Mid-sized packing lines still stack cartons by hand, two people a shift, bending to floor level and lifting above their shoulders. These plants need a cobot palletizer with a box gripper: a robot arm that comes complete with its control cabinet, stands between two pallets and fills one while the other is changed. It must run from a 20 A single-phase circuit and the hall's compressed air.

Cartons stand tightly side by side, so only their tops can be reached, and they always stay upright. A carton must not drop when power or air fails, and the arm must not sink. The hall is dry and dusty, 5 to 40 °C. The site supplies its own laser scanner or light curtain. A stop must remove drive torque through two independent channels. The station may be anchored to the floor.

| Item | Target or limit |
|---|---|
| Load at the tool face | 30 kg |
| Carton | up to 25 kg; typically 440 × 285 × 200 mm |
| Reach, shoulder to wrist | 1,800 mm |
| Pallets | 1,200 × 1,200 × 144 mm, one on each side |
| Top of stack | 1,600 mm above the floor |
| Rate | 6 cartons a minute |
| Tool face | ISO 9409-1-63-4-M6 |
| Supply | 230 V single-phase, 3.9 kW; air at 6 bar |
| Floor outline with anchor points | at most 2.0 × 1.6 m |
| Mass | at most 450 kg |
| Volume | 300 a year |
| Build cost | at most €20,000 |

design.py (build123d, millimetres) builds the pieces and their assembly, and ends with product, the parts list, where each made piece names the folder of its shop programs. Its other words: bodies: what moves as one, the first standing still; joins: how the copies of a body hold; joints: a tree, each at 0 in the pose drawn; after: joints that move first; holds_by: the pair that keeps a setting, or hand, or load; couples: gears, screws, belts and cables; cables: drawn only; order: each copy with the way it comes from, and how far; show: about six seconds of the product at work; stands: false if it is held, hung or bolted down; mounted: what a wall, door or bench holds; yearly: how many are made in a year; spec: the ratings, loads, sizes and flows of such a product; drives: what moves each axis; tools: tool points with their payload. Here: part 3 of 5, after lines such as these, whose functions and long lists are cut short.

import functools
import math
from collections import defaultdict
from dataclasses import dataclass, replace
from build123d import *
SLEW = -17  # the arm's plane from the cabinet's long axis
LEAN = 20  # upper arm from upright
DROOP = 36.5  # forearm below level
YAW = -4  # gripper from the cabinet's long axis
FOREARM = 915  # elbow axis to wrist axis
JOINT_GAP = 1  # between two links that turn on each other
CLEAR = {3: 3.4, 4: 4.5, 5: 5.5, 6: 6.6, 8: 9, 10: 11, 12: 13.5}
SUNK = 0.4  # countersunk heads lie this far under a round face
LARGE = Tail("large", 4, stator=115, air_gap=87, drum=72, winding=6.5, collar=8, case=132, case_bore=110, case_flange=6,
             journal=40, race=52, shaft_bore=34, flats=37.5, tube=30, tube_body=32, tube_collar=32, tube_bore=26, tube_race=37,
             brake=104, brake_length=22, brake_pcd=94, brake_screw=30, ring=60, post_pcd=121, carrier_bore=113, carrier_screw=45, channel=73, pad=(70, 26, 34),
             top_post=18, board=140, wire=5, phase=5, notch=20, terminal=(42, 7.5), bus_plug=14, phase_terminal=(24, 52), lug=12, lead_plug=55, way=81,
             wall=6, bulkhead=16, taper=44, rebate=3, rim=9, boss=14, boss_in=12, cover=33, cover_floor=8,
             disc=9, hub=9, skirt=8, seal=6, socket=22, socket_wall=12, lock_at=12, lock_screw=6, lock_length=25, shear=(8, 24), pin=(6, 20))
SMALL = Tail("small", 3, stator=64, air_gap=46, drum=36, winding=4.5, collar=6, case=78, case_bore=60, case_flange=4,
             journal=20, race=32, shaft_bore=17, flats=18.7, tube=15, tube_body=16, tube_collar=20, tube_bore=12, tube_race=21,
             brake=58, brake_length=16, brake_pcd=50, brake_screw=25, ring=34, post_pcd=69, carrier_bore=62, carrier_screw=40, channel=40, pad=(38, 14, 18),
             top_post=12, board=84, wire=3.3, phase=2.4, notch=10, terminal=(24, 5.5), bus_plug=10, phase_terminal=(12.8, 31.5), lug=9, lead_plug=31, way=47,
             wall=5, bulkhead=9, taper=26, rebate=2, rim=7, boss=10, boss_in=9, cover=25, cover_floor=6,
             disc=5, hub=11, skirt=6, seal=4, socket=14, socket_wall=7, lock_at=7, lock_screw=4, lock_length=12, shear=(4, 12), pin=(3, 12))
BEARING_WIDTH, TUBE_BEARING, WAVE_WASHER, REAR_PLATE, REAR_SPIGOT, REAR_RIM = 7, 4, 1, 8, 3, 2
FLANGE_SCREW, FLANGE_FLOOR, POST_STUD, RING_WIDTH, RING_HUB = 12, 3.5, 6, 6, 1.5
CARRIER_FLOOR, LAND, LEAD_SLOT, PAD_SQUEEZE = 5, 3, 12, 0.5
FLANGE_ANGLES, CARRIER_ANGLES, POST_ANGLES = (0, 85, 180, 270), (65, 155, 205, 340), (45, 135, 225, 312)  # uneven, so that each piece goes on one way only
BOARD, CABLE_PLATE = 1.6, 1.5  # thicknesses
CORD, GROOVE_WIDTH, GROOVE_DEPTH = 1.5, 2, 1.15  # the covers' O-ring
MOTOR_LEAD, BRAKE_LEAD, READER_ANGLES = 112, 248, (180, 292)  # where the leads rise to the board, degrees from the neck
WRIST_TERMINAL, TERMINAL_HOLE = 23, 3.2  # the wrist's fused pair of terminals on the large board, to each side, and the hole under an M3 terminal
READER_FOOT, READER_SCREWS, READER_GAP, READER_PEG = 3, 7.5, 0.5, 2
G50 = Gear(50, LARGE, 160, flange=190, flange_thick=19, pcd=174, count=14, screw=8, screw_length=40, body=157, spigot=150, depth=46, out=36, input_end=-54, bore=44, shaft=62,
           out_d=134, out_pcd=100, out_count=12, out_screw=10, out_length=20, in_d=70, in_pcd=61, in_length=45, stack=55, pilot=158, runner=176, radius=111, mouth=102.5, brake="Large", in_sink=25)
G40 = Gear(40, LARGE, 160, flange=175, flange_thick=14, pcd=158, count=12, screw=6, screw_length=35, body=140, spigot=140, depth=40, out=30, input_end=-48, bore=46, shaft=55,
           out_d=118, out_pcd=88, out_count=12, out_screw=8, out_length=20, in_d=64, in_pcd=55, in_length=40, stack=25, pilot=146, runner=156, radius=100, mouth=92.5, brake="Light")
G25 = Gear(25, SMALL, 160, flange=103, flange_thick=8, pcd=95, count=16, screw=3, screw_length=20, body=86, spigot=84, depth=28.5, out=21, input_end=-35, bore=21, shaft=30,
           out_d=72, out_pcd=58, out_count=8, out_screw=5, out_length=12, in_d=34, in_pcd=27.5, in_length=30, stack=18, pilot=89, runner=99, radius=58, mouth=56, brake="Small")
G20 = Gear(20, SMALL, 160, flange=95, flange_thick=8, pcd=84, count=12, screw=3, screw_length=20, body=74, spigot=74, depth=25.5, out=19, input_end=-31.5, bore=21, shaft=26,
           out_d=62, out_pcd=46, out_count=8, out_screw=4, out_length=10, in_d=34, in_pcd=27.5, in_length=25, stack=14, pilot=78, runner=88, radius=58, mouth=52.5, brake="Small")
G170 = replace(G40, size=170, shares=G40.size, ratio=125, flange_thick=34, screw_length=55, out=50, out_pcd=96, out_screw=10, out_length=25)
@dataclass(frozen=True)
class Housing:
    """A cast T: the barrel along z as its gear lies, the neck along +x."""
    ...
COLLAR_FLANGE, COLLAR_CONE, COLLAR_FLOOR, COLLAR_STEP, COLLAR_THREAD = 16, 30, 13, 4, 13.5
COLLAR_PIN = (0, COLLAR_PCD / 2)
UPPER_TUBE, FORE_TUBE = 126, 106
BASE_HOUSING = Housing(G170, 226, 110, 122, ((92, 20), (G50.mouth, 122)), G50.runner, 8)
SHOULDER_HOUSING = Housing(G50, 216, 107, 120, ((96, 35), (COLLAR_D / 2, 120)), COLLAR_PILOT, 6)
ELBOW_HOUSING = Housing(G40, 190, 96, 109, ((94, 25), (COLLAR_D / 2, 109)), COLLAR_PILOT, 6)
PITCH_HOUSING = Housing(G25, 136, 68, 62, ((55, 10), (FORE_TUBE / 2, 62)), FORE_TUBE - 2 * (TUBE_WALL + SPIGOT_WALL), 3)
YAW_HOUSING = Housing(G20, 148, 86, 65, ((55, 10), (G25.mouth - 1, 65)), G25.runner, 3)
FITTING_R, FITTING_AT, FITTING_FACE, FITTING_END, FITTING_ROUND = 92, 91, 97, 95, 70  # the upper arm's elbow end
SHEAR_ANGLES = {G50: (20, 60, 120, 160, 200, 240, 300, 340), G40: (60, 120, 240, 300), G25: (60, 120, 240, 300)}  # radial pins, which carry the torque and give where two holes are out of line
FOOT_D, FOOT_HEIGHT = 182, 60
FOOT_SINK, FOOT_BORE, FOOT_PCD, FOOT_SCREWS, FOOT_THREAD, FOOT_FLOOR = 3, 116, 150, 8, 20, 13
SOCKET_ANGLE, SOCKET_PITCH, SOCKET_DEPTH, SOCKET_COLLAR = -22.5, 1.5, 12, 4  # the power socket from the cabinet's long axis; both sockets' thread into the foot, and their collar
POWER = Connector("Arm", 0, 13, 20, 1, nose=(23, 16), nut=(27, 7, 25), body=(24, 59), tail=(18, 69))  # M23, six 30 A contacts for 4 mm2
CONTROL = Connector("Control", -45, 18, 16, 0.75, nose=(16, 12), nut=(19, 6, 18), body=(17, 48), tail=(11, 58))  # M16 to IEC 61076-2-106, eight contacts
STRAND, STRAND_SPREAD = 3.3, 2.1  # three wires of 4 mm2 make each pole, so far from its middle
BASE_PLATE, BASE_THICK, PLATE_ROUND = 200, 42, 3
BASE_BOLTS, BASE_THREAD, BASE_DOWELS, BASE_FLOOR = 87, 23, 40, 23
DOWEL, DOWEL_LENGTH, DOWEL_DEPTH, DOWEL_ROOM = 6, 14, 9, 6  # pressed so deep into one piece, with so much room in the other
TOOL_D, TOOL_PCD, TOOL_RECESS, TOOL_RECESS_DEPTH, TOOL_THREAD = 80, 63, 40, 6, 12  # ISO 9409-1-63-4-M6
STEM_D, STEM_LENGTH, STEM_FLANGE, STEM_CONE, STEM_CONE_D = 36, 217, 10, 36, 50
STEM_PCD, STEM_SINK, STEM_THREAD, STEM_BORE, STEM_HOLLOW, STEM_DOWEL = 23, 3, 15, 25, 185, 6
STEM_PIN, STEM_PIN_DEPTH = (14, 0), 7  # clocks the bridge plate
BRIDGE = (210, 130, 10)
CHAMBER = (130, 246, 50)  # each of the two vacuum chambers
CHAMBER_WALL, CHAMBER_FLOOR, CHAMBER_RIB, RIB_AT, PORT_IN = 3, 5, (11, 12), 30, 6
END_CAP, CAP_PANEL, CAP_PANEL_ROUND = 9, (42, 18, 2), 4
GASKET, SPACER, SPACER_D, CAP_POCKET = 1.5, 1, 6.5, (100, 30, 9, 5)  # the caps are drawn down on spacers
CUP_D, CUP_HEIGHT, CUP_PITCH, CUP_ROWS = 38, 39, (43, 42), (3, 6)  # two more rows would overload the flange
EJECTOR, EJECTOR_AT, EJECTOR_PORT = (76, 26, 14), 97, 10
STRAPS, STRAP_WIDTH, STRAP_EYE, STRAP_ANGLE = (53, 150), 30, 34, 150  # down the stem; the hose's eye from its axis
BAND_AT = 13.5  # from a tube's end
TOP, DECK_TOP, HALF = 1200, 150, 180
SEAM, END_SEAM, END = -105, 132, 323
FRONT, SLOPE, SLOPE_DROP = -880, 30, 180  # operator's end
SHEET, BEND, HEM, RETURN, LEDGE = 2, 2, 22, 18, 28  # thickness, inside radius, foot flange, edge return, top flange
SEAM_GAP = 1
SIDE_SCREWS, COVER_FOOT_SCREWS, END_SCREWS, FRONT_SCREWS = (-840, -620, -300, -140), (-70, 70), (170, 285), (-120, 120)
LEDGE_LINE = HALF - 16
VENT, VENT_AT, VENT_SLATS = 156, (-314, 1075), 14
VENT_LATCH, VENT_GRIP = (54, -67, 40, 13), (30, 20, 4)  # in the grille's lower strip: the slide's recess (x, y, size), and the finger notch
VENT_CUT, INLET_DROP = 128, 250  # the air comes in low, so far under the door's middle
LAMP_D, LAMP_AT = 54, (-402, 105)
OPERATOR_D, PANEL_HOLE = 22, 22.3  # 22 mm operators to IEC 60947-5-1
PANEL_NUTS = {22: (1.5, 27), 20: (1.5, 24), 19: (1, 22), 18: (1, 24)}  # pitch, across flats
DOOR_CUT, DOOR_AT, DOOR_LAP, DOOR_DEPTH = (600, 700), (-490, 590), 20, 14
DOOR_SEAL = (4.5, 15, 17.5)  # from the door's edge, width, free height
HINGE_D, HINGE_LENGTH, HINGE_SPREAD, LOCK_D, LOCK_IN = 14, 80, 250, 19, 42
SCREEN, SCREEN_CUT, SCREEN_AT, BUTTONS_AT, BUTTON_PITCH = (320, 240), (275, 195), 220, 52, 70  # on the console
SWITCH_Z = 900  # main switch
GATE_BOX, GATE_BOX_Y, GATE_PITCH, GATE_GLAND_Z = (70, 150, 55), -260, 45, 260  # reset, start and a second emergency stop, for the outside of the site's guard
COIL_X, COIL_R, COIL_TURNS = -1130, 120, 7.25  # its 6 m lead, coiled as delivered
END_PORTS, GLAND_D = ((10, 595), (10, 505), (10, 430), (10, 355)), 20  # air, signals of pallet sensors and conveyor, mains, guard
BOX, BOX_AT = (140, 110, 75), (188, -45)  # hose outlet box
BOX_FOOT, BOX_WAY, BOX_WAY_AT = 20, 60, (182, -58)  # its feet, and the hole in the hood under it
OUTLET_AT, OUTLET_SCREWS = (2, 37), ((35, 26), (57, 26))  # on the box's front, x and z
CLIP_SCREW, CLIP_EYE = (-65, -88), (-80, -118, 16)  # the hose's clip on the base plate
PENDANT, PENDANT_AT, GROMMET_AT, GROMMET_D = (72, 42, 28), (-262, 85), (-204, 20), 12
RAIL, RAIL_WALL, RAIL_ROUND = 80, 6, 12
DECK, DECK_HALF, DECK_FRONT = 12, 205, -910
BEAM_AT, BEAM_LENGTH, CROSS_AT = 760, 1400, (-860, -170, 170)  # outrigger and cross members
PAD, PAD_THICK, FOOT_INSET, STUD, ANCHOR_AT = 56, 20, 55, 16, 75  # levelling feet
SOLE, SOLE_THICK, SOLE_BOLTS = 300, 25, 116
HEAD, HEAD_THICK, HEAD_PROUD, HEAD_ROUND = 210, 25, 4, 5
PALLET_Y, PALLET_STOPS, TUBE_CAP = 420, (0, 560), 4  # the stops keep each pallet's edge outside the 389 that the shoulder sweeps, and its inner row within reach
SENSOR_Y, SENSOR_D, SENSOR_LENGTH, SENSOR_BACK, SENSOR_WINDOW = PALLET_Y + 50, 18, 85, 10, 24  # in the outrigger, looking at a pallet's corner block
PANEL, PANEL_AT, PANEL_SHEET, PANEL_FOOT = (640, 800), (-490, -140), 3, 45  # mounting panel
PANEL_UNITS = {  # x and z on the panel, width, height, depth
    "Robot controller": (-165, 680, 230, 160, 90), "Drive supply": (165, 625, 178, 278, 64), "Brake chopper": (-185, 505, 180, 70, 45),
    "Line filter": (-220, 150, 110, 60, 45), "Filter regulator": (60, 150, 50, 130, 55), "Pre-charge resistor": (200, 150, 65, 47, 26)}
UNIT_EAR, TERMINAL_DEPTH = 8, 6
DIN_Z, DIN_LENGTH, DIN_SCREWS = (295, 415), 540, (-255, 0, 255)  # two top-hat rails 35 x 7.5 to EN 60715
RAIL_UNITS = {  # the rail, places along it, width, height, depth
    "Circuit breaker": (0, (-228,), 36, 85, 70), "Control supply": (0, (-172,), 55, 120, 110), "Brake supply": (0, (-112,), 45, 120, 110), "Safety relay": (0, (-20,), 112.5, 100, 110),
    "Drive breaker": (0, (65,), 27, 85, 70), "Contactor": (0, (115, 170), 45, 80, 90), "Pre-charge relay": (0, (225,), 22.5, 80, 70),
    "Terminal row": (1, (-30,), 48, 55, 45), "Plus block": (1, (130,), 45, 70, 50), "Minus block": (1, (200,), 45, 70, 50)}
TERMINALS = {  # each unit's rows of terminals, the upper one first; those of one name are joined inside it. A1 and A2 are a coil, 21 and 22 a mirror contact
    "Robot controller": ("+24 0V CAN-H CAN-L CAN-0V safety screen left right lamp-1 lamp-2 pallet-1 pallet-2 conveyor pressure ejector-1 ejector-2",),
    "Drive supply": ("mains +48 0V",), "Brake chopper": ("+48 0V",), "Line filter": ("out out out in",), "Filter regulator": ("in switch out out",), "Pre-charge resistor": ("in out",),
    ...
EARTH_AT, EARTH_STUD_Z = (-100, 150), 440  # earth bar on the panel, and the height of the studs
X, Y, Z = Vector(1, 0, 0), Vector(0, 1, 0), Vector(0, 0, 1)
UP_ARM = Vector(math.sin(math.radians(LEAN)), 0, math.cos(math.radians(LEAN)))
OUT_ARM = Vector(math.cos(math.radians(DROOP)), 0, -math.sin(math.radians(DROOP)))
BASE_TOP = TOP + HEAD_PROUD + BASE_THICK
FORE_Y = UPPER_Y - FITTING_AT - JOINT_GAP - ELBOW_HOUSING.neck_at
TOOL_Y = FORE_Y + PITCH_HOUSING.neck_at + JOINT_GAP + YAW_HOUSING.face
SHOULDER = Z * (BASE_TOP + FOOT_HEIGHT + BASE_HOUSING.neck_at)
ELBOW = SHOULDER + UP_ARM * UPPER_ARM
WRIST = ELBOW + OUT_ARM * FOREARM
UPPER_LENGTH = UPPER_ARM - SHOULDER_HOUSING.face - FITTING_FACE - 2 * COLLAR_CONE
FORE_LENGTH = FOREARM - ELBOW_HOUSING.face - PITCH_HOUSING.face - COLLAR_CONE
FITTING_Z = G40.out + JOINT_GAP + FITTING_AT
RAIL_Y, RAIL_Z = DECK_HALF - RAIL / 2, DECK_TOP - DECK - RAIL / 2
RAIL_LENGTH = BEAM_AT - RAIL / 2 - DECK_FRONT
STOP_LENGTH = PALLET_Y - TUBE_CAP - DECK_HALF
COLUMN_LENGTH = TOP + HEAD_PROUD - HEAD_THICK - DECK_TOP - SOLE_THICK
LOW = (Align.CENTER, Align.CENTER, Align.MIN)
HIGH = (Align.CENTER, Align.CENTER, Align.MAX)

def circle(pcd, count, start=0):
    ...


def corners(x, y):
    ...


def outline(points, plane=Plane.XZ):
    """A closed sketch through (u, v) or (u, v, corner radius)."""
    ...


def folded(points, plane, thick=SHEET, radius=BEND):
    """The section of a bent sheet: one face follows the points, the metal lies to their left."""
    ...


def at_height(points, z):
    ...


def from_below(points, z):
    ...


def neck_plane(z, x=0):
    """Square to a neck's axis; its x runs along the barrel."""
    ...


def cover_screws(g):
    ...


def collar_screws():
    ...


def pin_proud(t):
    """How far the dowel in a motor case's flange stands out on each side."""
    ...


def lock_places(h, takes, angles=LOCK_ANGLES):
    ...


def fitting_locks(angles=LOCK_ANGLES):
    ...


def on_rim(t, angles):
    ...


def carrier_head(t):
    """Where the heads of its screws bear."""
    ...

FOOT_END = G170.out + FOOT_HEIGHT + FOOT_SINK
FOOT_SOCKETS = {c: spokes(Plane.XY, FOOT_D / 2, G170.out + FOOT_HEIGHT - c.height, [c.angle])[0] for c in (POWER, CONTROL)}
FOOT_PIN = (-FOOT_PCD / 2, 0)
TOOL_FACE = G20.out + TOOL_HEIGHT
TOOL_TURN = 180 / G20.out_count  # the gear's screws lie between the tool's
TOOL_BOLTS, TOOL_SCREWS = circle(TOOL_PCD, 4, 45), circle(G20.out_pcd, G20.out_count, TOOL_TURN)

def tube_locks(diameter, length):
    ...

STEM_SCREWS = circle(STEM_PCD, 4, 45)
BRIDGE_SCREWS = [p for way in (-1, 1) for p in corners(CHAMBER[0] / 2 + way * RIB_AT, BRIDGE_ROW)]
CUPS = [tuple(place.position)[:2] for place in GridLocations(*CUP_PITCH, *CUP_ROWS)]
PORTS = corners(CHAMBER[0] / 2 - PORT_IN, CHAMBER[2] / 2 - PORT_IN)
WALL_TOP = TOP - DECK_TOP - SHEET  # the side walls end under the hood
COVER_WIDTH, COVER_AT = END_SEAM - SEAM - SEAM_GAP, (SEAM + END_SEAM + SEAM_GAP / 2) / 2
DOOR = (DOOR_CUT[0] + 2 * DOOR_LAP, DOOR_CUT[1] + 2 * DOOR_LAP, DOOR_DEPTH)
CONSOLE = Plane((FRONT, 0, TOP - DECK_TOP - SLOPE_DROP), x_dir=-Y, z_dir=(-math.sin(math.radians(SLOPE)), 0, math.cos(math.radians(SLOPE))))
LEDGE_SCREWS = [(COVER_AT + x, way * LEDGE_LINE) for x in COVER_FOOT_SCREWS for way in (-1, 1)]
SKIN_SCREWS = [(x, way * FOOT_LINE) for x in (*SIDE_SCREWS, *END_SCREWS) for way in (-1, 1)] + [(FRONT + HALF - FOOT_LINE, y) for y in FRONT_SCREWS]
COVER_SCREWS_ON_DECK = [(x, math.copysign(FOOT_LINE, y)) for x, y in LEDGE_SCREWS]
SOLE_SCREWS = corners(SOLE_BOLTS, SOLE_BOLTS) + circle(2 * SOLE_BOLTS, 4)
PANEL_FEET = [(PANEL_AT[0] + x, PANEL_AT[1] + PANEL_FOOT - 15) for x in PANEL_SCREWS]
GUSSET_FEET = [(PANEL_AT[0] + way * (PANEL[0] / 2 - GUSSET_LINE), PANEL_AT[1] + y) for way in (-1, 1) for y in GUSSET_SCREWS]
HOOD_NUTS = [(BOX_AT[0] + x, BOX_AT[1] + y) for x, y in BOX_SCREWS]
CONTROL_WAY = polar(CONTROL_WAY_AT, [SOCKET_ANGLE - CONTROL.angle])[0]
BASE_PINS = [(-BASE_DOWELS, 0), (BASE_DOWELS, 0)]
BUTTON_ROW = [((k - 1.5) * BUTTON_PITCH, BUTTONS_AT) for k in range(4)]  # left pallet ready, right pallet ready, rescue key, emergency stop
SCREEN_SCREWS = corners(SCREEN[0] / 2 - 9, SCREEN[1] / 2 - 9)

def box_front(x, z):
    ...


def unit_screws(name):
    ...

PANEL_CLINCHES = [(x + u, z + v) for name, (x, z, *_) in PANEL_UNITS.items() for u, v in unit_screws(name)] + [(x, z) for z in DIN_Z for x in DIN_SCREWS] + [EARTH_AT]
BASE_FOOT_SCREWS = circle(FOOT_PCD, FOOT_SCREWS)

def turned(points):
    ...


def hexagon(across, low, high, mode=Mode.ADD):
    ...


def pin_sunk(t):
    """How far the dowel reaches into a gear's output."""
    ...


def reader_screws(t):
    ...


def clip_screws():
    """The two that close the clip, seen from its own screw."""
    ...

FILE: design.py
def make_vent(depth):
    """Louvred filter grille with the fan's box behind it."""
    pitch = (VENT - 22) / VENT_SLATS
    with BuildPart() as vent:
        with BuildSketch():
            RectangleRounded(VENT, VENT, 4)
        extrude(amount=10)
        with BuildSketch():
            RectangleRounded(VENT_CUT, VENT_CUT, 2)
        extrude(amount=-depth)
        with Locations(*[(0, VENT / 2 - 8 - k * pitch, 10) for k in range(VENT_SLATS)]):
            Box(VENT - 8, pitch / 2, 8, align=HIGH, mode=Mode.SUBTRACT)
        with Locations((*VENT_LATCH[:2], 10)):  # the slide that frees the grille for a new filter mat
            Box(*VENT_LATCH[2:], 3, align=HIGH, mode=Mode.SUBTRACT)
            Box(VENT_LATCH[2] / 2, VENT_LATCH[3] - 4, 3, align=HIGH)
        with Locations((VENT_GRIP[0], -VENT / 2, 10)):
            Box(VENT_GRIP[1], 2 * VENT_GRIP[2], 6, align=HIGH, mode=Mode.SUBTRACT)
        with Locations((0, 0, 2.5)):
            Box(VENT_CUT - 6, VENT_CUT - 6, depth + 3, align=HIGH, mode=Mode.SUBTRACT)
    return vent.part


def operator(head, depth=45):
    """A 22 mm panel unit: head is its half section in front of the panel."""
    return turned([(0, -depth), (OPERATOR_D / 2, -depth), (OPERATOR_D / 2, 0), *head])


def make_panel_nut(size):
    with BuildPart() as nut:
        hexagon(PANEL_NUTS[size][1], -3, 0)
        Hole(size / 2)
    return nut.part


def make_lamp_base():
    return operator([(LAMP_D / 2, 0), (LAMP_D / 2, 20), (0, 20)], 18)


def make_lamp_dome():
    return turned([(0, 20), (LAMP_D / 2, 20), (LAMP_D / 2, 50, LAMP_D / 2 - 1), (0, 50)])


def make_stop_button():
    return operator([(15, 0), (15, 10), (11, 12), (11, 20), (20, 22), (20, 34, 6), (0, 34)], 50)


def make_push_button():
    return operator([(14.5, 0), (14.5, 9), (12, 11), (0, 11)])


def make_key_switch():
    with BuildPart() as switch:
        add(operator([(15, 0), (15, 9), (10, 11), (10, 18), (0, 18)]))
        with BuildSketch(Plane.XZ):
            with Locations((0, 29)):
                RectangleRounded(22, 24, 7)
        extrude(amount=1.2, both=True)
    return switch.part


def make_gate_switch_box():
    """From its gland at +y: start, reset, and the mushroom of the emergency stop."""
    _, length, height = GATE_BOX
    with BuildPart() as box:
        Box(*GATE_BOX, align=LOW)
        fillet(box.edges().filter_by(Axis.Z), 8)
        with Locations((0, length / 2, height / 2)):
            Cylinder(11, 28, rotation=(-90, 0, 0), align=LOW)
        with Locations(*[(0, k * GATE_PITCH, height) for k in (-1, 0, 1)]):
            Cylinder(14.5, 11, align=LOW)
        with Locations((0, -GATE_PITCH, height + 11)):
            Cone(20, 16, 14, align=LOW)
    return box.part


def make_main_switch():
    with BuildPart() as switch:
        add(operator([(24, 0), (24, 14), (0, 14)], 60))
        Box(64, 64, 5, align=LOW)
        Box(12, 52, 32, align=LOW)
    return switch.part


def make_gland(d, ways=(0,)):
    with BuildPart() as gland:
        revolve(outline([(0, -10), (GLAND_D / 2, -10), (GLAND_D / 2, 0), (11, 0), (11, 22), (9, 28), (0, 28)]))
        hexagon(24, 0, 5)
        hexagon(24, 12, 22)
        with Locations(*[(x, 0) for x in ways]):
            Hole(d / 2 + 0.05)
    return gland.part


def make_grommet(hole):
    r, bore = hole / 2, hole / 2 - 2.5
    return turned([(bore, -SHEET - 2), (r, -SHEET - 2), (r + 0.7, -SHEET), (r, -SHEET), (r, 0), (r + 2, 0), (r + 2, 2), (bore, 2)])


def make_door_seal():
    edge, width, height = DOOR_SEAL
    with BuildPart() as seal:
        with BuildSketch(Plane.XY.offset(DOOR_DEPTH - SHEET)):
            RectangleRounded(DOOR[0] - 2 * edge, DOOR[1] - 2 * edge, 2 * width)
            RectangleRounded(DOOR[0] - 2 * (edge + width), DOOR[1] - 2 * (edge + width), width, mode=Mode.SUBTRACT)
        extrude(amount=-height)
    return seal.part


LUG_REACH = 22


def make_earth_stud():
    return turned([(0, 0), (3.75, 0), (3.75, 1), (3, 1), (3, 11.4), (2.4, 12), (0, 12)])


def make_ring_lug():
    with BuildPart() as lug:
        Cylinder(6, 1, align=LOW)
        Box(12, 5, 1, align=(Align.MIN, Align.CENTER, Align.MIN))
        with Locations((LUG_REACH - 6, 0, 3)):
            Box(12, 6, 6)
        Hole(3.2)
    return lug.part


def make_earth_nut():
    with BuildPart() as nut:
        hexagon(10, 0, 5.2)
        Hole(3)
    return nut.part


def make_pendant():
    """It lies on its side, with the round enabling button and the jog rocker at -y."""
    with BuildPart() as pendant:
        Box(*PENDANT, align=LOW)
        fillet(pendant.edges(), 4)
        for grow, mode in ((2, Mode.SUBTRACT), (0, Mode.ADD)):  # each stands in a recess
            with BuildSketch(Plane.XZ.offset(PENDANT[1] / 2)):
                with Locations((-18, PENDANT[2] / 2)):
                    Circle(8 + grow / 2)
                with Locations((20, PENDANT[2] / 2)):
                    RectangleRounded(7 + grow, 16 + grow, 2)
            extrude(amount=2, both=True, mode=mode)
    return pendant.part


def make_screen():
    with BuildPart() as screen:
        with BuildSketch():
            RectangleRounded(*SCREEN, 6)
        extrude(amount=6)
        with BuildSketch():
            RectangleRounded(*SCREEN_CUT, 2)
        extrude(amount=-40)
        with Locations((0, 0, 6)):
            Box(SCREEN[0] - 70, SCREEN[1] - 55, 2, mode=Mode.SUBTRACT)
        with Locations(*SCREEN_SCREWS):
            Hole(CLEAR[5] / 2)
    return screen.part


def make_hinge_half(way):
    """way -1 is the lower half, with the pin."""
    r, end, pin = HINGE_D / 2, way * HINGE_LENGTH / 2, [(0, 28), (4, 28), (4, 0)] if way < 0 else [(0, 30), (4.1, 30), (4.1, 0)]
    return turned([*pin, (r, 0), (r, end, 5), (0, end)])


LOCK_REACH = DOOR_DEPTH + 1 + SHEET  # door's face to the wall's inside


def make_lock_housing():
    return turned([(6.1, -12), (LOCK_D / 2, -12), (LOCK_D / 2, 0), (12, 0), (11, 3), (6.1, 3)])


def make_lock_plug():
    with BuildPart() as plug:
        revolve(outline([(0, -LOCK_REACH), (6, -LOCK_REACH), (6, 3), (0, 3)]))
        with Locations((0, 0, 3)):
            Box(2, 8, 12, mode=Mode.SUBTRACT)
    return plug.part


def make_lock_cam():
    """Its leading edge is bent back as a ramp, which draws the door onto its seal."""
    with BuildPart() as cam:
        extrude(folded([(19, -LOCK_REACH - 6), (6, -LOCK_REACH), (-9, -LOCK_REACH)], Plane.YZ.offset(9), thick=3, radius=3), 44, dir=-X)
    return cam.part


def make_panel_unit(name):
    """A cased unit with two fixing ears, a terminal strip and cooling slots."""
    _, _, width, height, depth = PANEL_UNITS[name]
    with BuildPart() as unit:
        Box(width, height, depth, align=LOW)
        chamfer(unit.edges().group_by(Axis.Z)[-1], 2)
        Box(width + 4 * UNIT_EAR, height, 2, align=LOW)
        with Locations((0, 8 - height / 2, depth)):
            Box(0.7 * width, 10, 8, align=LOW)
        with Locations((0, 6, depth)):
            with GridLocations(12, 0, int(width / 12) - 2, 1):
                Box(4, height / 2, 4, mode=Mode.SUBTRACT)
        with Locations(*unit_screws(name)):
            Hole(CLEAR[5] / 2)
    return unit.part


def make_din_rail():
    with BuildPart() as rail:
        extrude(outline([(-17.5, 7.5), (-12.5, 7.5), (-12.5, 1), (12.5, 1), (12.5, 7.5), (17.5, 7.5), (17.5, 6.5), (13.5, 6.5), (13.5, 0), (-13.5, 0), (-13.5, 6.5), (-17.5, 6.5)], Plane.YZ), DIN_LENGTH / 2, both=True)
        with Locations(*[(x, 0) for x in DIN_SCREWS]):
            Hole(CLEAR[5] / 2)
    return rail.part


def unit_terminals(name):
    """The name and the place of each of a unit's terminals."""
    width, height, depth = (RAIL_UNITS | PANEL_UNITS)[name][2:]
    span, rows, level = (width, (0.375 * height, -0.375 * height), 0.7 * depth) if name in RAIL_UNITS else (0.7 * width, (8 - height / 2,), depth + 8)
    return [(label, (span * ((k + 0.5) / len(row.split()) - 0.5), y, level)) for row, y in zip(TERMINALS[name], rows) for k, label in enumerate(row.split())]


def make_rail_unit(name):
    """Clips on the top-hat rail; its terminals lie on the two shoulders."""
    _, _, width, height, depth = RAIL_UNITS[name]
    places = [place for _, place in unit_terminals(name)]
    half = [(17.5, 7.5), (17.5, 6.5), (16.8, 6.5), (18, 4), (height / 2, 4), (height / 2, 0.7 * depth), (height / 4, 0.7 * depth), (height / 4, depth)]
    with BuildPart() as unit:
        extrude(outline(half + [(-u, v) for u, v in half[::-1]], Plane.YZ), width / 2, both=True)
        with Locations(*places):
            Hole(min(3.5, round(0.7 * width / len(places), 1)), TERMINAL_DEPTH)
    return unit.part


def make_earth_bar():
    with BuildPart() as bar:
        Box(70, 12, 2, align=LOW)
        with Locations((-22, 0), (22, 0)):
            Box(26, 12, 12, align=LOW)
        Hole(CLEAR[5] / 2)
    return bar.part


# ---------------------------------------------------------------- putting it together
PLACES, BODIES, JOINS, SCREWS = defaultdict(list), defaultdict(list), [], {}
SCREW_KINDS = {"Cap": "ISO4762", "Button": "ISO7380", "Sunk": "ISO10642"}
FLIP = Rot(180, 0, 0)


def xyz(vector):
    return [round(v, 5) for v in Vector(vector)]


def point(frame, *local):
    return (frame * Pos(*local)).position


def along(frame, way=Z):
    return point(frame, Vector(way)) - frame.position


def put(name, body, *places, way=None, travel=0, **how):
    """Enters copies of a piece, and gives the step of the order that fits them."""
    names = [f"{name}-{len(PLACES[name]) + k + 1}" for k in range(len(places))]
    PLACES[name] += places
    BODIES[body] += names
    return {"put": names, **({"from": xyz(way), "travel": travel} if way else {}), **how}


def each(name, body, places, travel):
    """One step a copy, each coming in along its own z."""
    return [put(name, body, place, way=along(place), travel=travel) for place in places]


def together(*steps):
    return {**steps[0], "put": [name for step in steps for name in step["put"]]}


def group(name, *steps):
    return {"group": name, "steps": list(steps)}


def bring(name, way=None, travel=0):
    return {"put": [f"@{name}"], **({"from": xyz(way), "travel": travel} if way else {})}


def join(steps, onto, how):
    for step in steps if isinstance(steps, list) else [steps]:
        JOINS.extend([name, onto["put"][k % len(onto["put"])], how] for k, name in enumerate(step["put"]))
    return steps


def screw_name(kind, size, length):
    name = f"{kind} screw M{size}x{length}"
    SCREWS[name] = f"{SCREW_KINDS[kind]} M{size}x{length}"
    return name


def screws(kind, size, length, body, frame, places, travel=15):
    """Screws that go in side by side."""
    places = [frame * place for place in places]
    return put(screw_name(kind, size, length), body, *places, way=along(places[0]), travel=length + travel)


def radial_screws(size, length, body, frame, places):
    return each(screw_name("Sunk", size, length), body, [frame * place * Pos(0, 0, -SUNK) for place in places], length + 5)


def locked(t, body, frame, pins, seats, socket):
    """An output flange in its socket. The screws are drawn down crosswise, and settle within their threads' play; the coiled pins are driven last, and follow the holes as they lie."""
    return [*radial_screws(t.lock_screw, t.lock_length, body, frame, seats),
            *join(each(f"{t.kind} shear pin", body, [frame * place * Pos(0, 0, -SUNK) for place in pins], t.shear[1] + 5), socket, "press")]

def dowel(name, body, floor, into):
    """floor lies on the bottom of its hole, and looks out of it."""
    return join(put(name, body, floor, way=along(floor), travel=25), into, "press")


ARM = Rot(0, 0, SLEW)


@dataclass
class Joint:
    """One drive of the arm. case and output are the bodies that carry its housing and its output flange."""

    name: str
    shell: Housing
    housing: str
    cover: str
    case: str
    output: str
    mouth: Vector
    axis: Vector
    neck: Vector
    clock: Vector  # the output's x
    travel: tuple
    speed: int

    gear = property(lambda j: j.shell.gear)
    rotor = property(lambda j: f"{j.name} rotor")
    frame = property(lambda j: ARM * Plane(j.mouth - j.axis * j.gear.out, x_dir=j.neck, z_dir=j.axis).location)
    out_frame = property(lambda j: ARM * Plane(j.mouth - j.axis * j.gear.out, x_dir=j.clock, z_dir=j.axis).location)
    neck_frame = property(lambda j: j.frame * neck_plane(j.shell.neck_z, j.shell.face).location)


def heading(degrees):
    """A level direction, from the cabinet's long axis, in the arm's frame."""
    return X.rotate(Axis.Z, degrees - SLEW)


J1 = Joint("slew", BASE_HOUSING, "Base housing", "Base cover", "turret", "station", Z * (BASE_TOP + FOOT_HEIGHT), -Z, Y, heading(SOCKET_ANGLE), (-180 - SLEW, 180 - SLEW), 120)
J2 = Joint("shoulder", SHOULDER_HOUSING, "Shoulder housing", "Shoulder cover", "upper arm", "turret", SHOULDER + Y * (BASE_HOUSING.face + JOINT_GAP), -Y, UP_ARM, Z, (-95 - LEAN, 95 - LEAN), 100)
J3 = Joint("elbow", ELBOW_HOUSING, "Elbow housing", "Elbow cover", "forearm", "upper arm", ELBOW + Y * (FORE_Y + ELBOW_HOUSING.neck_at), Y, OUT_ARM, -UP_ARM,
           (LEAN - DROOP - 240, LEAN - DROOP + 60), 120)
J4 = Joint("level", PITCH_HOUSING, "Pitch housing", "Wrist cover", "forearm", "wrist", WRIST + Y * (FORE_Y + PITCH_HOUSING.neck_at), Y, -OUT_ARM, Z, (-180, 80), 200)  # further up, the gripper would meet the forearm
J5 = Joint("yaw", YAW_HOUSING, "Yaw housing", "Wrist cover", "wrist", "tool", WRIST + Y * TOOL_Y - Z * YAW_HOUSING.neck_at, -Z, -Y, heading(YAW), (-180, 180), 180)
JOINTS = (J1, J2, J3, J4, J5)
GEARS, TAILS = (G170, G50, G40, G25, G20), (LARGE, SMALL)
DRIVES, COUPLES, HOUSINGS, OUTPUTS = {}, [], {}, {}


def drive_unit(j, piece, floor, turn=0):
    """Builds a joint aside. piece is what the gear's output carries; floor is under its screws' heads."""
    g, t, f, case, rotor = j.gear, j.gear.tail, j.frame, j.case, j.rotor
    size, motor, kind, front, rear = g.size, g.motor, t.kind, along(f), -along(f)
    out = j.out_frame * Rot(0, 0, turn)

    def at(z):
        return f * Pos(0, 0, z)

    gear, output, wave = put(f"Gear housing {size}", case, f), put(f"Gear output {size}", j.output, out), put(f"Gear input {size}", rotor, f)
    shaft = put(f"Rotor shaft {motor}", rotor, f, way=rear, travel=20)
    magnets = join(put(f"Magnet rotor {motor}", rotor, f, way=rear, travel=120), shaft, "glue")
    motor_case = put(f"Motor case {motor}", case, f)
    stator = join(put(f"Stator {motor}", case, f, way=front, travel=130), motor_case, "glue")
    race = at(g.case_end + REAR_SPIGOT)
    inner = join(put(f"{kind} bearing inner", rotor, race, way=rear, travel=60), shaft, "press")
    readers = [at(g.brake_back) * Rot(0, 0, angle) * FLIP for angle in READER_ANGLES]
    cartridge = group(
        f"{j.name} cartridge",
        together(gear, output, wave), shaft, screws("Cap", t.screw, g.in_length, rotor, f, from_below(circle(g.in_pcd, 6), g.screw_seat)), magnets,
        group(f"{j.name} motor", motor_case, stator, dowel(f"{kind} dowel", case, f * Pos(*g.flange_pin[0], g.seat - pin_proud(t)), motor_case)), bring(f"{j.name} motor", rear, 150),
        together(inner, put(f"{kind} bearing outer", case, race)),
        put(f"{kind} wave washer", case, race * Pos(0, 0, -BEARING_WIDTH), way=rear, travel=60),
        put(f"{kind} rear flange", case, at(g.case_end), way=rear, travel=60),
        screws("Cap", t.screw, FLANGE_SCREW, case, f, from_below(on_rim(t, FLANGE_ANGLES), g.case_end - FLANGE_FLOOR)),
        together(put(f"{g.brake} brake", case, at(g.plate_back), way=rear, travel=50), put(f"{g.brake} brake disc", rotor, at(g.plate_back))),
        screws("Cap", t.screw, t.brake_screw, case, f, from_below(circle(t.brake_pcd, 3), g.brake_back)),
        join(put(f"{kind} motor encoder ring", rotor, at(g.brake_back - 1), way=rear, travel=20), shaft, "glue"),
        put(f"{kind} motor encoder", case, readers[0], way=rear, travel=20),
        put(f"{kind} output encoder", case, readers[1], way=rear, travel=20),
        screws("Cap", 3, 8, case, Location(), [reader * place for reader in readers for place in at_height(reader_screws(t), READER_FOOT)]))
    housing = HOUSINGS[j.name] = put(j.housing, case, f)
    flange = OUTPUTS[j.name] = put(piece, j.output, j.out_frame)
    pin = dowel(f"{kind} dowel", j.output, out * Pos(*g.out_pin[0], g.out + t.pin[1] - pin_sunk(t)) * FLIP, flange)  # pressed in on the bench
    tube = join(put(f"Wire tube {size}", j.output, j.out_frame, way=rear, travel=30), flange, "glue")
    steady = at(g.ring_at - RING_WIDTH - RING_HUB)
    carrier = put(f"{kind} board carrier", case, at(g.plate_back), way=rear, travel=110)
    sleeve = [] if j is J5 else [join(put(f"Cable sleeve {size}", j.output, j.out_frame, way=rear, travel=g.tube_length + 60), tube, "press")]
    DRIVES[j.name] = stator["put"] + magnets["put"]
    COUPLES.append({"follows": rotor, "drive": j.name, "ratio": g.ratio if j in (J1, J2, J3) else -g.ratio, "between": wave["put"] + output["put"], "unit": True})
    return group(
        f"{j.name} joint",
        housing, cartridge, bring(f"{j.name} cartridge", front, 230),
        screws("Cap", g.screw, g.screw_length, case, f, at_height(circle(g.pcd, g.count), g.flange_thick)),
        join(put(f"Output seal {motor}", case, at(g.out - t.seal - 1), way=front, travel=20), housing, "press"),
        group(f"{j.name} output", flange, pin, tube), bring(f"{j.name} output", front, g.tube_length + 40),
        screws("Cap", g.out_screw, g.out_length, j.output, out, at_height(circle(g.out_pcd, g.out_count), g.out + floor)),
        join(put(f"{kind} output encoder ring", j.output, at(g.ring_at), way=rear, travel=90), tube, "glue"),
        together(join(put(f"{kind} tube bearing inner", j.output, steady, way=rear, travel=90), tube, "press"), put(f"{kind} tube bearing outer", case, steady)),
        carrier, screws("Cap", t.screw, t.carrier_screw, case, f, from_below(on_rim(t, CARRIER_ANGLES), g.plate_back + carrier_head(t))), *sleeve,
        join(put(f"{kind} gap pad", case, at(g.board_at + LAND), way=rear, travel=70), carrier, "glue"),
        put(f"{kind} drive board", case, at(g.board_at) * FLIP, way=rear, travel=70),
        put(f"{kind} top post", case, *[f * p for p in from_below(on_rim(t, POST_ANGLES), g.board_at - BOARD)], way=rear, travel=70))


def joint_closed(j):
    """Once the arm is joined, and the harness is threaded and screwed to the boards."""
    g, t, f, rear = j.gear, j.gear.tail, j.frame, -along(j.frame)
    plate = g.board_at - BOARD - t.top_post - CABLE_PLATE
    return [put(f"{t.kind} cable plate", j.case, f * Pos(0, 0, plate), way=rear, travel=50),
            screws("Button", t.screw, 6, j.case, f, from_below(on_rim(t, POST_ANGLES), plate)),
            put(f"Cover O-ring {2 * g.radius}", j.case, f * Pos(0, 0, j.shell.rim + GROOVE_DEPTH - CORD / 2), way=rear, travel=30),
            put(j.cover, j.case, f * Pos(0, 0, j.shell.rim) * FLIP, way=rear, travel=40),
            put(f"{t.kind} sealing screw", j.case, *[f * p for p in from_below(cover_screws(g), j.shell.rim - t.cover_floor)], way=rear, travel=40)]


def flanged_unit(j):
    return drive_unit(j, f"Output flange {j.gear.size}", j.gear.tail.disc)


def neck_locks(holder, held):
    t, shell, gear = held.gear.tail, holder.shell, held.gear
    return locked(t, holder.case, holder.frame, lock_places(shell, gear, SHEAR_ANGLES), lock_places(shell, gear), HOUSINGS[holder.name])


def collar_on(name, body, frame, neck):
    """The neck's dowel, the collar, and its screws."""
    return [dowel("Dowel", body, frame * Pos(*COLLAR_PIN, -DOWEL_DEPTH), neck), put(name, body, frame, way=along(frame), travel=20),
            screws("Cap", 6, 25, body, frame, at_height(collar_screws(), COLLAR_FLOOR))]


def tube_frame(j):
    """At the near end of the link tube that leaves this joint's neck; x looks to the hose's side."""
    return j.neck_frame * Pos(0, 0, COLLAR_CONE) * Rot(0, 0, 90 if j is J3 else -90)


def holder_frames(j, length):
    return [tube_frame(j) * Pos(0, 0, z) for z in (BAND_AT, length - BAND_AT)]


def dressed(link, body, tube, frames):
    """The hose holders and their bands on a link tube."""
    holders = [put(f"{link} hose holder", body, frame, way=along(frame, X), travel=40) for frame in frames]
    bands = [join(put(f"{link} band", body, frame, in_place="threaded"), tube, "clamp") for frame in frames]
    for holder, strap in zip(holders, bands):
        join(strap, holder, "clamp")
    return holders + bands


def connectors(half):
    return [put(f"{c.name} {half}", "station", place, way=along(place), travel=30) for c, place in SOCKETS.items()]


def arm_steps():
    base = Pos(0, 0, BASE_TOP - BASE_THICK)
    plate = put("Base plate", "station", base, way=-Z, travel=30)
    fitting_neck = J3.out_frame * neck_plane(FITTING_Z, FITTING_FACE).location
    steps = [drive_unit(J1, "Foot", FOOT_FLOOR), bring("slew joint"), *connectors("socket"),
             dowel("Dowel", "station", J1.out_frame * Pos(*FOOT_PIN, FOOT_END - DOWEL_DEPTH), OUTPUTS["slew"]), plate,
             screws("Cap", 10, 40, "station", base, from_below(BASE_FOOT_SCREWS, BASE_THICK - FOOT_SINK - BASE_FLOOR)),
             flanged_unit(J2), bring("shoulder joint", along(ARM, Y), 60), *neck_locks(J1, J2)]
    # upper arm
    near = collar_on("Upper arm collar", "upper arm", J2.neck_frame, HOUSINGS["shoulder"])
    upper = join(put("Upper arm tube", "upper arm", tube_frame(J2), way=along(J2.neck_frame), travel=60), near[1], "glue")
    fitting = put("Elbow fitting", "upper arm", J3.out_frame)
    far = collar_on("Upper arm collar", "upper arm", fitting_neck, fitting)
    join(upper, far[1], "glue")
    steps += [*near, upper, group("elbow end", fitting, *far), bring("elbow end", along(J2.neck_frame), 60),
              *radial_screws(5, 10, "upper arm", tube_frame(J2), tube_locks(UPPER_TUBE, UPPER_LENGTH)),
              flanged_unit(J3), bring("elbow joint", along(ARM, -Y), 60), *locked(LARGE, "upper arm", J3.out_frame, fitting_locks(SHEAR_ANGLES), fitting_locks(), fitting)]
    # forearm and wrist
    near = collar_on("Forearm collar", "forearm", J3.neck_frame, HOUSINGS["elbow"])
    fore = join(put("Forearm tube", "forearm", tube_frame(J3), way=along(J3.neck_frame), travel=60), near[1], "glue")
    steps += [*near, fore, flanged_unit(J4), bring("level joint", along(J3.neck_frame), 60),
              *radial_screws(5, 10, "forearm", tube_frame(J3), tube_locks(FORE_TUBE, FORE_LENGTH)),
              drive_unit(J5, "Tool flange", SMALL.disc, TOOL_TURN), bring("yaw joint", along(ARM, Y), 40), *neck_locks(J5, J4)]
    join(fore, HOUSINGS["level"], "glue")
    steps += [step for j in JOINTS for step in joint_closed(j)]
    return steps + dressed("Upper arm", "upper arm", upper, UPPER_HOLDERS) + dressed("Forearm", "forearm", fore, FORE_HOLDERS)


SOCKETS = {c: J1.out_frame * place for c, place in FOOT_SOCKETS.items()}
UPPER_HOLDERS, FORE_HOLDERS = holder_frames(J2, UPPER_LENGTH), holder_frames(J3, FORE_LENGTH)
STEM = J5.out_frame * Pos(0, 0, TOOL_FACE)
GRIPPER = STEM * Pos(0, 0, STEM_LENGTH - STEM_SINK + BRIDGE[2]) * FLIP  # on the bridge plate's underside
CHAMBERS = [GRIPPER * Pos(way * CHAMBER[0] / 2, 0, -CHAMBER[2] / 2) for way in (-1, 1)]
STRAP_FRAMES = [STEM * Pos(0, 0, z) * FLIP * Rot(0, 0, STRAP_ANGLE) for z in STRAPS]


def chamber_steps(k, frame):
    ends = [frame * Rot(0, 0, turn) * Pos(0, -CHAMBER[1] / 2, 0) * Rot(90, 0, 0) for turn in (0, 180)]
    ejector = frame * Pos(0, EJECTOR_AT, CHAMBER[2] / 2)
    steps = [put("Vacuum chamber", "tool", frame)]
    for end in ends:
        steps += [*each("Cap gasket", "tool", [end], 10), put("Cap spacer", "tool", *[end * p for p in at_height(PORTS, 0)], way=along(end), travel=10),
                  *each("End cap", "tool", [end * Pos(0, 0, SPACER)], 10), screws("Button", 4, 20, "tool", end, at_height(PORTS, SPACER + END_CAP))]
    steps += [put("Suction cup", "tool", *[frame * p for p in at_height(CUPS, -CHAMBER[2] / 2)], way=-Z, travel=20),
              *each("Ejector O-ring", "tool", [ejector * Pos(0, 0, GROOVE_DEPTH - CORD / 2)], 10), *each("Ejector", "tool", [ejector], 10),
              screws("Cap", 5, 20, "tool", ejector, at_height([(-RIB_AT, 0), (RIB_AT, 0)], EJECTOR[2]))]
    return [group(f"chamber {k}", *steps), bring(f"chamber {k}", -Z, 60)]


def gripper_steps():
    stem = put("Stem", "tool", STEM, way=-Z, travel=20)
    return [dowel("Dowel", "tool", STEM * Pos(TOOL_PCD / 2, 0, -DOWEL_DEPTH), OUTPUTS["yaw"]), stem, screws("Cap", 6, 20, "tool", STEM, at_height(TOOL_BOLTS, STEM_FLANGE)),
            dowel("Small dowel", "tool", STEM * Pos(*STEM_PIN, STEM_LENGTH - STEM_PIN_DEPTH), stem),
            put("Bridge plate", "tool", GRIPPER, way=-Z, travel=20), screws("Sunk", 6, 20, "tool", GRIPPER, from_below(STEM_SCREWS, SUNK)),
            *chamber_steps(1, CHAMBERS[0]), *chamber_steps(2, CHAMBERS[1]),
            screws("Cap", 5, 16, "tool", GRIPPER, at_height(BRIDGE_SCREWS, BRIDGE[2])),
            join(put("Stem strap", "tool", *STRAP_FRAMES, in_place="wound"), stem, "tie"),
            put("Carton", "tool", GRIPPER * Pos(0, 0, -CHAMBER[2] - CUP_HEIGHT), way=-Z, travel=50)]


ON_DECK, ON_HOOD = Pos(0, 0, DECK_TOP), Pos(0, 0, TOP)
FEET = [(DECK_FRONT + FOOT_INSET, way * RAIL_Y) for way in (-1, 1)] + [(BEAM_AT, way * (BEAM_LENGTH / 2 - FOOT_INSET)) for way in (-1, 1)]
FACING_NEAR, FACING_FAR = Rot(90, 0, 0), Plane((0, 0, 0), x_dir=-X, z_dir=Y).location
OUTLET_BOX = ON_HOOD * Pos(BOX_AT)
OUTLET = OUTLET_BOX * box_front(*OUTLET_AT)
HINGE = Vector(DOOR_AT[0] + (DOOR[0] + HINGE_D) / 2, HALF + HINGE_D / 2, DOOR_AT[1])
DOOR_FRAME = Pos(DOOR_AT[0], HALF + SEAM_GAP, DOOR_AT[1]) * Rot(-90, 0, 0)
LOCK = DOOR_FRAME * Pos(LOCK_IN - DOOR[0] / 2, 0, DOOR_DEPTH)
SCREEN_FRAME = ON_DECK * CONSOLE.location * Pos(0, SCREEN_AT)
BUTTONS = [ON_DECK * CONSOLE.location * Pos(place) for place in BUTTON_ROW]
SWITCH = Plane((FRONT, 0, SWITCH_Z), x_dir=-Y, z_dir=-X).location
GATE_GLAND, GATE = Plane((FRONT, COIL_R, GATE_GLAND_Z), x_dir=-Y, z_dir=-X).location, Pos(COIL_X - COIL_R, GATE_BOX_Y)
GLANDS = [Plane((END, y, z), x_dir=Y, z_dir=X).location for y, z in END_PORTS]
FAN, FILTER = Pos(VENT_AT[0], -HALF, VENT_AT[1]) * FACING_NEAR, DOOR_FRAME * Pos(0, INLET_DROP, DOOR_DEPTH) * Rot(0, 0, 180)
LAMPS = [ON_HOOD * Pos(LAMP_AT[0], way * LAMP_AT[1]) for way in (-1, 1)]
SENSORS = [Plane((BEAM_AT - RAIL / 2 + SENSOR_BACK, way * SENSOR_Y, RAIL_Z), x_dir=Y, z_dir=X).location for way in (-1, 1)]
FAN_DEPTH, FILTER_DEPTH = 60, 20
COVER_FRAMES = {way: ON_DECK * Pos(COVER_AT, way * HALF) * Rot(0, 0, 90 + 90 * way) for way in (-1, 1)}
EARTH_STUDS = {  # each looks into the cabinet, with its lug along its own x
    "deck": Plane((PANEL_AT[0], 0, DECK_TOP), x_dir=X, z_dir=Z).location,
    "shell": Plane((SEAM - 45, HALF - SHEET, EARTH_STUD_Z), x_dir=Z, z_dir=-Y).location,
    "door": Plane((HINGE.X - 60, HALF + SEAM_GAP + DOOR_DEPTH - SHEET, EARTH_STUD_Z), x_dir=-Z, z_dir=-Y).location,
    **{way: Plane((COVER_AT, way * (HALF - SHEET), EARTH_STUD_Z), x_dir=-X, z_dir=-Y * way).location for way in (-1, 1)}}


def earthed(sheet, where, body="station"):
    stud = EARTH_STUDS[where]
    return [*join(each("Earth stud", body, [stud], 15), sheet, "weld"), *each("Ring lug", body, [stud * Pos(0, 0, 1)], 15), *each("Earth nut", body, [stud * Pos(0, 0, 2)], 15)]


def on_panel(x, z):
    return Pos(PANEL_AT[0] + x, PANEL_AT[1], DECK_TOP + z) * FACING_FAR


def frame_steps():
    deck = put("Deck", "station", ON_DECK)
    rails = join(put("Frame rail", "station", *at_height([(DECK_FRONT + RAIL_LENGTH / 2, way * RAIL_Y) for way in (-1, 1)], RAIL_Z), way=-Z, travel=100), deck, "weld")
    cross = put("Cross member", "station", *[Pos(x, 0, RAIL_Z) * Rot(0, 0, 90) for x in CROSS_AT], way=-Z, travel=100)
    beam = join(put("Outrigger", "station", Pos(BEAM_AT, 0, RAIL_Z) * Rot(0, 0, 90), way=-Z, travel=100), deck, "weld")
    pads = put("Foot pad", "station", *at_height(FEET, RAIL_Z - RAIL / 2 - PAD_THICK), way=-Z, travel=20)
    for rail in rails["put"]:
        join([cross, beam], {"put": [rail]}, "weld")
    join(pads, {"put": rails["put"] + 2 * beam["put"]}, "weld")
    sides = [(x, way) for x in PALLET_STOPS for way in (-1, 1)]
    stops = join(put("Pallet stop", "station", *[Pos(x, way * (DECK_HALF + STOP_LENGTH / 2), RAIL_Z) * Rot(0, 0, 90) for x, way in sides], way=-Z, travel=100), rails, "weld")
    ends = [Plane((DECK_FRONT, way * RAIL_Y, RAIL_Z), x_dir=Y, z_dir=-X) for way in (-1, 1)] + [Plane((BEAM_AT, way * BEAM_LENGTH / 2, RAIL_Z), x_dir=X, z_dir=Y * way) for way in (-1, 1)]
    ends += [Plane((x, way * (DECK_HALF + STOP_LENGTH), RAIL_Z), x_dir=X, z_dir=Y * way) for x, way in sides]
    plugs = each("Tube plug", "station", [end.location for end in ends], 30)
    for plug, tube in zip(plugs, rails["put"] + 2 * beam["put"] + stops["put"]):
        join(plug, {"put": [tube]}, "press")
    sole = put("Column sole", "station", ON_DECK)
    column = join(put("Column", "station", ON_DECK * Pos(0, 0, SOLE_THICK + COLUMN_LENGTH / 2) * Rot(0, 90, 0), way=Z, travel=20), sole, "weld")
    head = join(put("Column head", "station", ON_HOOD * Pos(0, 0, HEAD_PROUD - HEAD_THICK), way=Z, travel=20), column, "weld")
    return [group("frame", deck, rails, cross, beam, stops, pads, *plugs, put("Levelling foot", "station", *[Pos(x, y) * Rot(0, 0, 180 * (x < 0)) for x, y in FEET], way=-Z, travel=50), *earthed(deck, "deck")), bring("frame"),
            group("pedestal", sole, column, head), bring("pedestal", Z, 50), screws("Cap", 12, 40, "station", ON_DECK, at_height(SOLE_SCREWS, SOLE_THICK), TOP),
            *[dowel("Dowel", "station", ON_HOOD * floor, head) for floor in at_height(BASE_PINS, HEAD_PROUD - DOWEL_DEPTH)],
            put("Pallet sensor", "station", *SENSORS, way=X, travel=SENSOR_LENGTH),
            put(f"Panel nut M{SENSOR_D}", "station", *[sensor * Pos(0, 0, RAIL - SENSOR_BACK) * FLIP for sensor in SENSORS], way=X, travel=30)]


def panel_steps():
    panel = put("Mounting panel", "station", ON_DECK * Pos(PANEL_AT))
    nuts = clinched(panel, on_panel(0, 0), [(-x, z) for x, z in PANEL_CLINCHES], PANEL_SHEET)
    steps = [group("panel", panel, nuts), bring("panel", Z, 20), screws("Button", 6, 12, "station", ON_DECK, at_height(PANEL_FEET, PANEL_SHEET)),
             screws("Cap", 8, 12, "station", ON_DECK, at_height(GUSSET_FEET, PANEL_SHEET))]
    for name, (x, z, *_) in PANEL_UNITS.items():
        steps += [*each(name, "station", [on_panel(x, z)], 30), screws("Button", 5, 8, "station", on_panel(x, z), at_height(unit_screws(name), 2))]
    rails = each("Top-hat rail", "station", [on_panel(0, z) for z in DIN_Z], 30)
    steps += [*rails, *[screws("Button", 5, 8, "station", on_panel(0, z), at_height([(x, 0) for x in DIN_SCREWS], 1)) for z in DIN_Z]]
    steps += [join(put(name, "station", *[on_panel(x, DIN_Z[rail]) for x in places], way=Y, travel=30), rails[rail], "snap") for name, (rail, places, *_) in RAIL_UNITS.items()]
    return steps + [*each("Earth bar", "station", [on_panel(*EARTH_AT)], 30), screws("Button", 5, 8, "station", on_panel(*EARTH_AT), [Pos(0, 0, 2)])]


def nutted(name, body, frames, size=OPERATOR_D, top=()):
    """Panel units go in from outside, and their nuts on from behind the sheet. top names a second part for each."""
    steps = []
    for k, frame in enumerate(frames):
        unit = put(name, body, frame, way=along(frame), travel=70)
        steps += [together(unit, put(*top[k], frame)) if top else unit, put(f"Panel nut M{size}", body, frame * Pos(0, 0, -SHEET), way=-along(frame), travel=70)]
    return steps


def clinched(sheet, frame, points, thick=SHEET):
    """Clinch nuts behind a sheet whose outer face is the frame's z = 0."""
    return join(put("Clinch nut", "station", *[frame * p for p in from_below(points, -thick)], way=-along(frame), travel=10), sheet, "press")


def grommet(hole, frame, sheet):
    return join(each(f"Grommet {hole}", "station", [frame], 10), sheet, "snap")


def shell_steps():
    hood = put("Hood", "station", ON_DECK)
    steps = [hood, clinched(hood, ON_HOOD, HOOD_NUTS), clinched(hood, SCREEN_FRAME, SCREEN_SCREWS)]
    near = join(put("Near wall", "station", ON_DECK * Pos(0, -HALF), way=-Y, travel=50), hood, "weld")
    far = join(put("Door wall", "station", ON_DECK * Pos(0, HALF), way=Y, travel=50), hood, "weld")
    end = join(put("End cover", "station", ON_DECK, way=X, travel=50), hood, "weld")
    hinges = [Pos(HINGE + Z * way * HINGE_SPREAD) for way in (-1, 1)]
    steps += [near, far, end, join(put("Hinge pin half", "station", *hinges, way=Y, travel=20), far, "weld"),
              *join(each("Filter fan", "station", [FAN], 80), near, "snap"), *earthed(far, "shell"),
              *nutted("Lamp base", "station", LAMPS, top=[("Lit lamp dome", "station"), ("Lamp dome", "station")]),
              *each("Touch screen", "station", [SCREEN_FRAME], 60), screws("Button", 5, 12, "station", SCREEN_FRAME, at_height(SCREEN_SCREWS, 6)),
              *nutted("Push button", "station", BUTTONS[:2]), *nutted("Key switch", "station", BUTTONS[2:3]), *nutted("Stop button", "station", BUTTONS[3:]), *nutted("Main switch", "station", [SWITCH]),
              *nutted("Cable gland", "station", [GLANDS[0], *GLANDS[2:], GATE_GLAND], GLAND_D), *nutted("Signal gland", "station", GLANDS[1:2], GLAND_D),
              *grommet(GROMMET_D, ON_HOOD * Pos(GROMMET_AT), hood), *grommet(GROMMET_D, ON_HOOD * Pos(CONTROL_WAY), hood), *grommet(BOX_WAY, ON_HOOD * Pos(BOX_WAY_AT), hood)]
    door = put("Door", "door", DOOR_FRAME)
    leaf = group("door leaf", door, join(put("Hinge eye half", "door", *hinges, way=X, travel=20), door, "weld"), *earthed(door, "door", "door"),
                 *nutted("Lock housing", "door", [LOCK], LOCK_D, [("Lock plug", "lock")]), *join(each("Inlet filter", "door", [FILTER], 40), door, "snap"),
                 join(put("Door seal", "door", DOOR_FRAME, way=-Y, travel=30), door, "glue"))
    steps += [leaf, {"put": ["@door leaf"], "path": [[0, 0, 30], [0, 60, 0]]}, put("Lock cam", "lock", LOCK, path=[[0, -20, 0], [0, 0, -DOOR_AT[1]]])]
    return [group("shell", *steps), bring("shell", Z, TOP), screws("Button", 6, 12, "station", ON_DECK, at_height(SKIN_SCREWS, SHEET))]


def closing_steps():
    steps = []
    for way, frame in COVER_FRAMES.items():
        cover = put("Column cover", "station", frame)
        nuts = clinched(cover, frame * Pos(0, 0, WALL_TOP), [(x, HALF - LEDGE_LINE) for x in COVER_FOOT_SCREWS])
        steps += [group(f"column cover {way}", cover, nuts, *earthed(cover, way)), bring(f"column cover {way}", Y * way, 50)]
    box = put("Outlet box", "station", OUTLET_BOX)
    clip = Pos(*CLIP_SCREW, BASE_TOP)
    return steps + [
        screws("Button", 6, 12, "station", ON_DECK, at_height(COVER_SCREWS_ON_DECK, SHEET)), screws("Button", 5, 8, "station", ON_HOOD, at_height(LEDGE_SCREWS, 0)),
        *connectors("plug"),
        group("box", box, clinched(box, OUTLET_BOX * box_front(0, 0), OUTLET_SCREWS), *each("Hose outlet", "station", [OUTLET], 20),
              screws("Button", 5, 10, "station", OUTLET_BOX, [box_front(*p) * Pos(0, 0, 4) for p in OUTLET_SCREWS])),
        bring("box", Z, 80), screws("Button", 5, 8, "station", ON_HOOD, at_height(HOOD_NUTS, SHEET)),
        *each("Base clip", "station", [clip], 20), screws("Button", 6, 12, "station", clip, [Pos(0, 0, 3)]),
        put("Clip screw", "station", *[clip * place for place in clip_screws()], way=-Y, travel=20),
        *join(each("Pendant", "station", [ON_HOOD * Pos(PENDANT_AT)], 20), {"put": ["Hood-1"]}, "rests"), *each("Gate switch box", "station", [GATE], 20)]


# The arm's and gripper's black screws are of class 12.9 or, if not cap screws, 10.9; all go in with thread locker. Sockets, collar faces and the coiled pins' bores get sealant.
# The encoder rings are bonded with a medium retaining compound, so that a puller takes them off.
BODIES["station"] = []
ORDER = [*frame_steps(), *panel_steps(), *shell_steps(), group("arm", *arm_steps()), bring("arm", Z, 50),
         screws("Cap", 12, 45, "station", ON_HOOD, from_below(corners(BASE_BOLTS, BASE_BOLTS), HEAD_PROUD - HEAD_THICK)), *closing_steps(), *gripper_steps()]


# ---------------------------------------------------------------- cables and hoses
HARNESS = ("red rubber", "grey rubber", "black rubber")  # 48 V, control cable, 0 V
EARTH_WIRE, PALE = "yellow rubber", "#e4e2d8 plastic"
PLUG_HEIGHT = 8  # the small plugs above a drive board, mated


def on(body, frame, *points):
    return [(body, point(frame, *p)) for p in points]

def laid(d, finish, *stops):
    """A cable from corner to corner, each (body, point), bent at three and a half diameters."""
    ways = [(b[1] - a[1]).normalized() for a, b in zip(stops, stops[1:])]
    room = [(b[1] - a[1]).length / (1 if k in (0, len(ways) - 1) else 2) for k, (a, b) in enumerate(zip(stops, stops[1:]))]
    through = [(*stops[0], ways[0])]
    for k, (body, at) in enumerate(stops[1:-1]):
        reach = min(3.5 * d * math.tan(math.radians(ways[k].get_angle(ways[k + 1]) / 2)), room[k], room[k + 1])
        through += [(body, at - ways[k] * reach, ways[k]), (body, at + ways[k + 1] * reach, ways[k + 1])]
    through.append((*stops[-1], ways[-1]))
    through = [stop for stop, after in zip(through, through[1:]) if (after[1] - stop[1]).length > 1.5] + through[-1:]
    return {"d": d, "finish": finish, "through": [[body, xyz(at), xyz(way)] for body, at, way in through]}


def draped(d, finish, *stops):
    """A hose in one sweep through (body, point) or (body, point, direction)."""
    through = []
    for k, (body, at, *way) in enumerate(stops):
        way = way[0] if way else (at - stops[k - 1][1]).normalized() + (stops[k + 1][1] - at).normalized()
        through.append([body, xyz(at), xyz(way.normalized())])
    return {"d": d, "finish": finish, "through": through}


def lane(t, k):
    """The harness's three wires lie side by side."""
    return k * (t.wire + 0.2)


def lug_level(g):
    return g.board_at - BOARD - g.tail.lug


def tube_side(j, k, twist=1):
    """From the board through the wire tube to the output. The 48 V wires lie flat on their screw terminals; twist -1 turns the harness half round on the way."""
    g, t = j.gear, j.gear.tail
    y, start = lane(t, k), (t.terminal[0], k * t.terminal[1]) if k else (t.terminal[0] - t.bus_plug, 0)
    turned_over = [(0, y, g.plate_back), (y, 0, g.stack_end), (0, -y, g.stack_top)] if twist < 0 and k else []
    return on(j.case, j.frame, (*start, lug_level(g)), (0, y, lug_level(g)), *turned_over, (0, twist * y, 0))


def neck_side(j, k, wires=None):
    """From the board, round its edge and the motor into the neck. wires: the tail whose wires these are, if they are thinner."""
    g, t = j.gear, j.gear.tail
    across = k * (WRIST_TERMINAL if wires else t.terminal[1])
    y, start = lane(wires or t, k), (t.terminal[0], across) if k else (t.terminal[0] + t.bus_plug, 0)
    return on(j.case, j.frame, (*start, lug_level(g)), (t.way, y, lug_level(g)), (t.way, y, j.shell.neck_z))


def strands(k):
    """Where the three wires of pole k lie about its middle."""
    return circle(2 * STRAND_SPREAD, 3, 90 * k)


def foot_wires(k):
    """From the slew's board to the sockets. A pole's three wires share one ring lug, and end in a contact each; the control cable parts from them in the foot."""
    level, top = lug_level(G170), FOOT_SOCKETS[POWER].position.Z
    if not k:
        way_out = on("station", J1.out_frame, (0, 0, G170.out), (0, 0, top - 15), (32, 0, top - 15)) + on("station", SOCKETS[CONTROL], (0, 0, -32), (0, 0, -SOCKET_DEPTH))
        return [laid(LARGE.wire, HARNESS[1], *tube_side(J1, k), *way_out)]
    (reach, spread), y = LARGE.terminal, k * (LARGE.wire / 2 + STRAND)
    half_turned = J1.out_frame * Rot(0, 0, -J1.neck.get_angle(J1.clock) / 2)
    return [laid(STRAND, HARNESS[k + 1], *on("turret", J1.frame, (reach, k * spread + v, level + u), (u, y + v, level + u), (u, y + v, G170.plate_back)), *on("station", half_turned, (u, y + v, -G170.depth / 2)),
                 *on("station", J1.out_frame, (u, y + v, G170.out), (u, y + v, top - u), (FOOT_D / 2 - SOCKET_DEPTH, k * STRAND + v, top - u))) for u, v in strands(k)]


def harness(k):
    finish, large, small = HARNESS[k + 1], lane(LARGE, k), lane(SMALL, k)
    half_way = on("forearm", J3.frame, (FOREARM / 2, 0, ELBOW_HOUSING.neck_z + small))
    return [
        *foot_wires(k),
        laid(LARGE.wire, finish, *neck_side(J1, k), *on("turret", J2.out_frame, (0, -large, G50.out)), *tube_side(J2, k, -1)[::-1]),
        laid(LARGE.wire, finish, *neck_side(J2, k), *on("upper arm", J3.out_frame, (0, large, FITTING_Z), (0, large, G40.out)), *tube_side(J3, k)[::-1]),
        laid(SMALL.wire, finish, *neck_side(J3, k, SMALL), *half_way, *neck_side(J4, k)[::-1]),
        laid(SMALL.wire, finish, *tube_side(J4, k, -1), *on("wrist", J4.out_frame, (0, -small, G25.out)), *neck_side(J5, k)[::-1])]
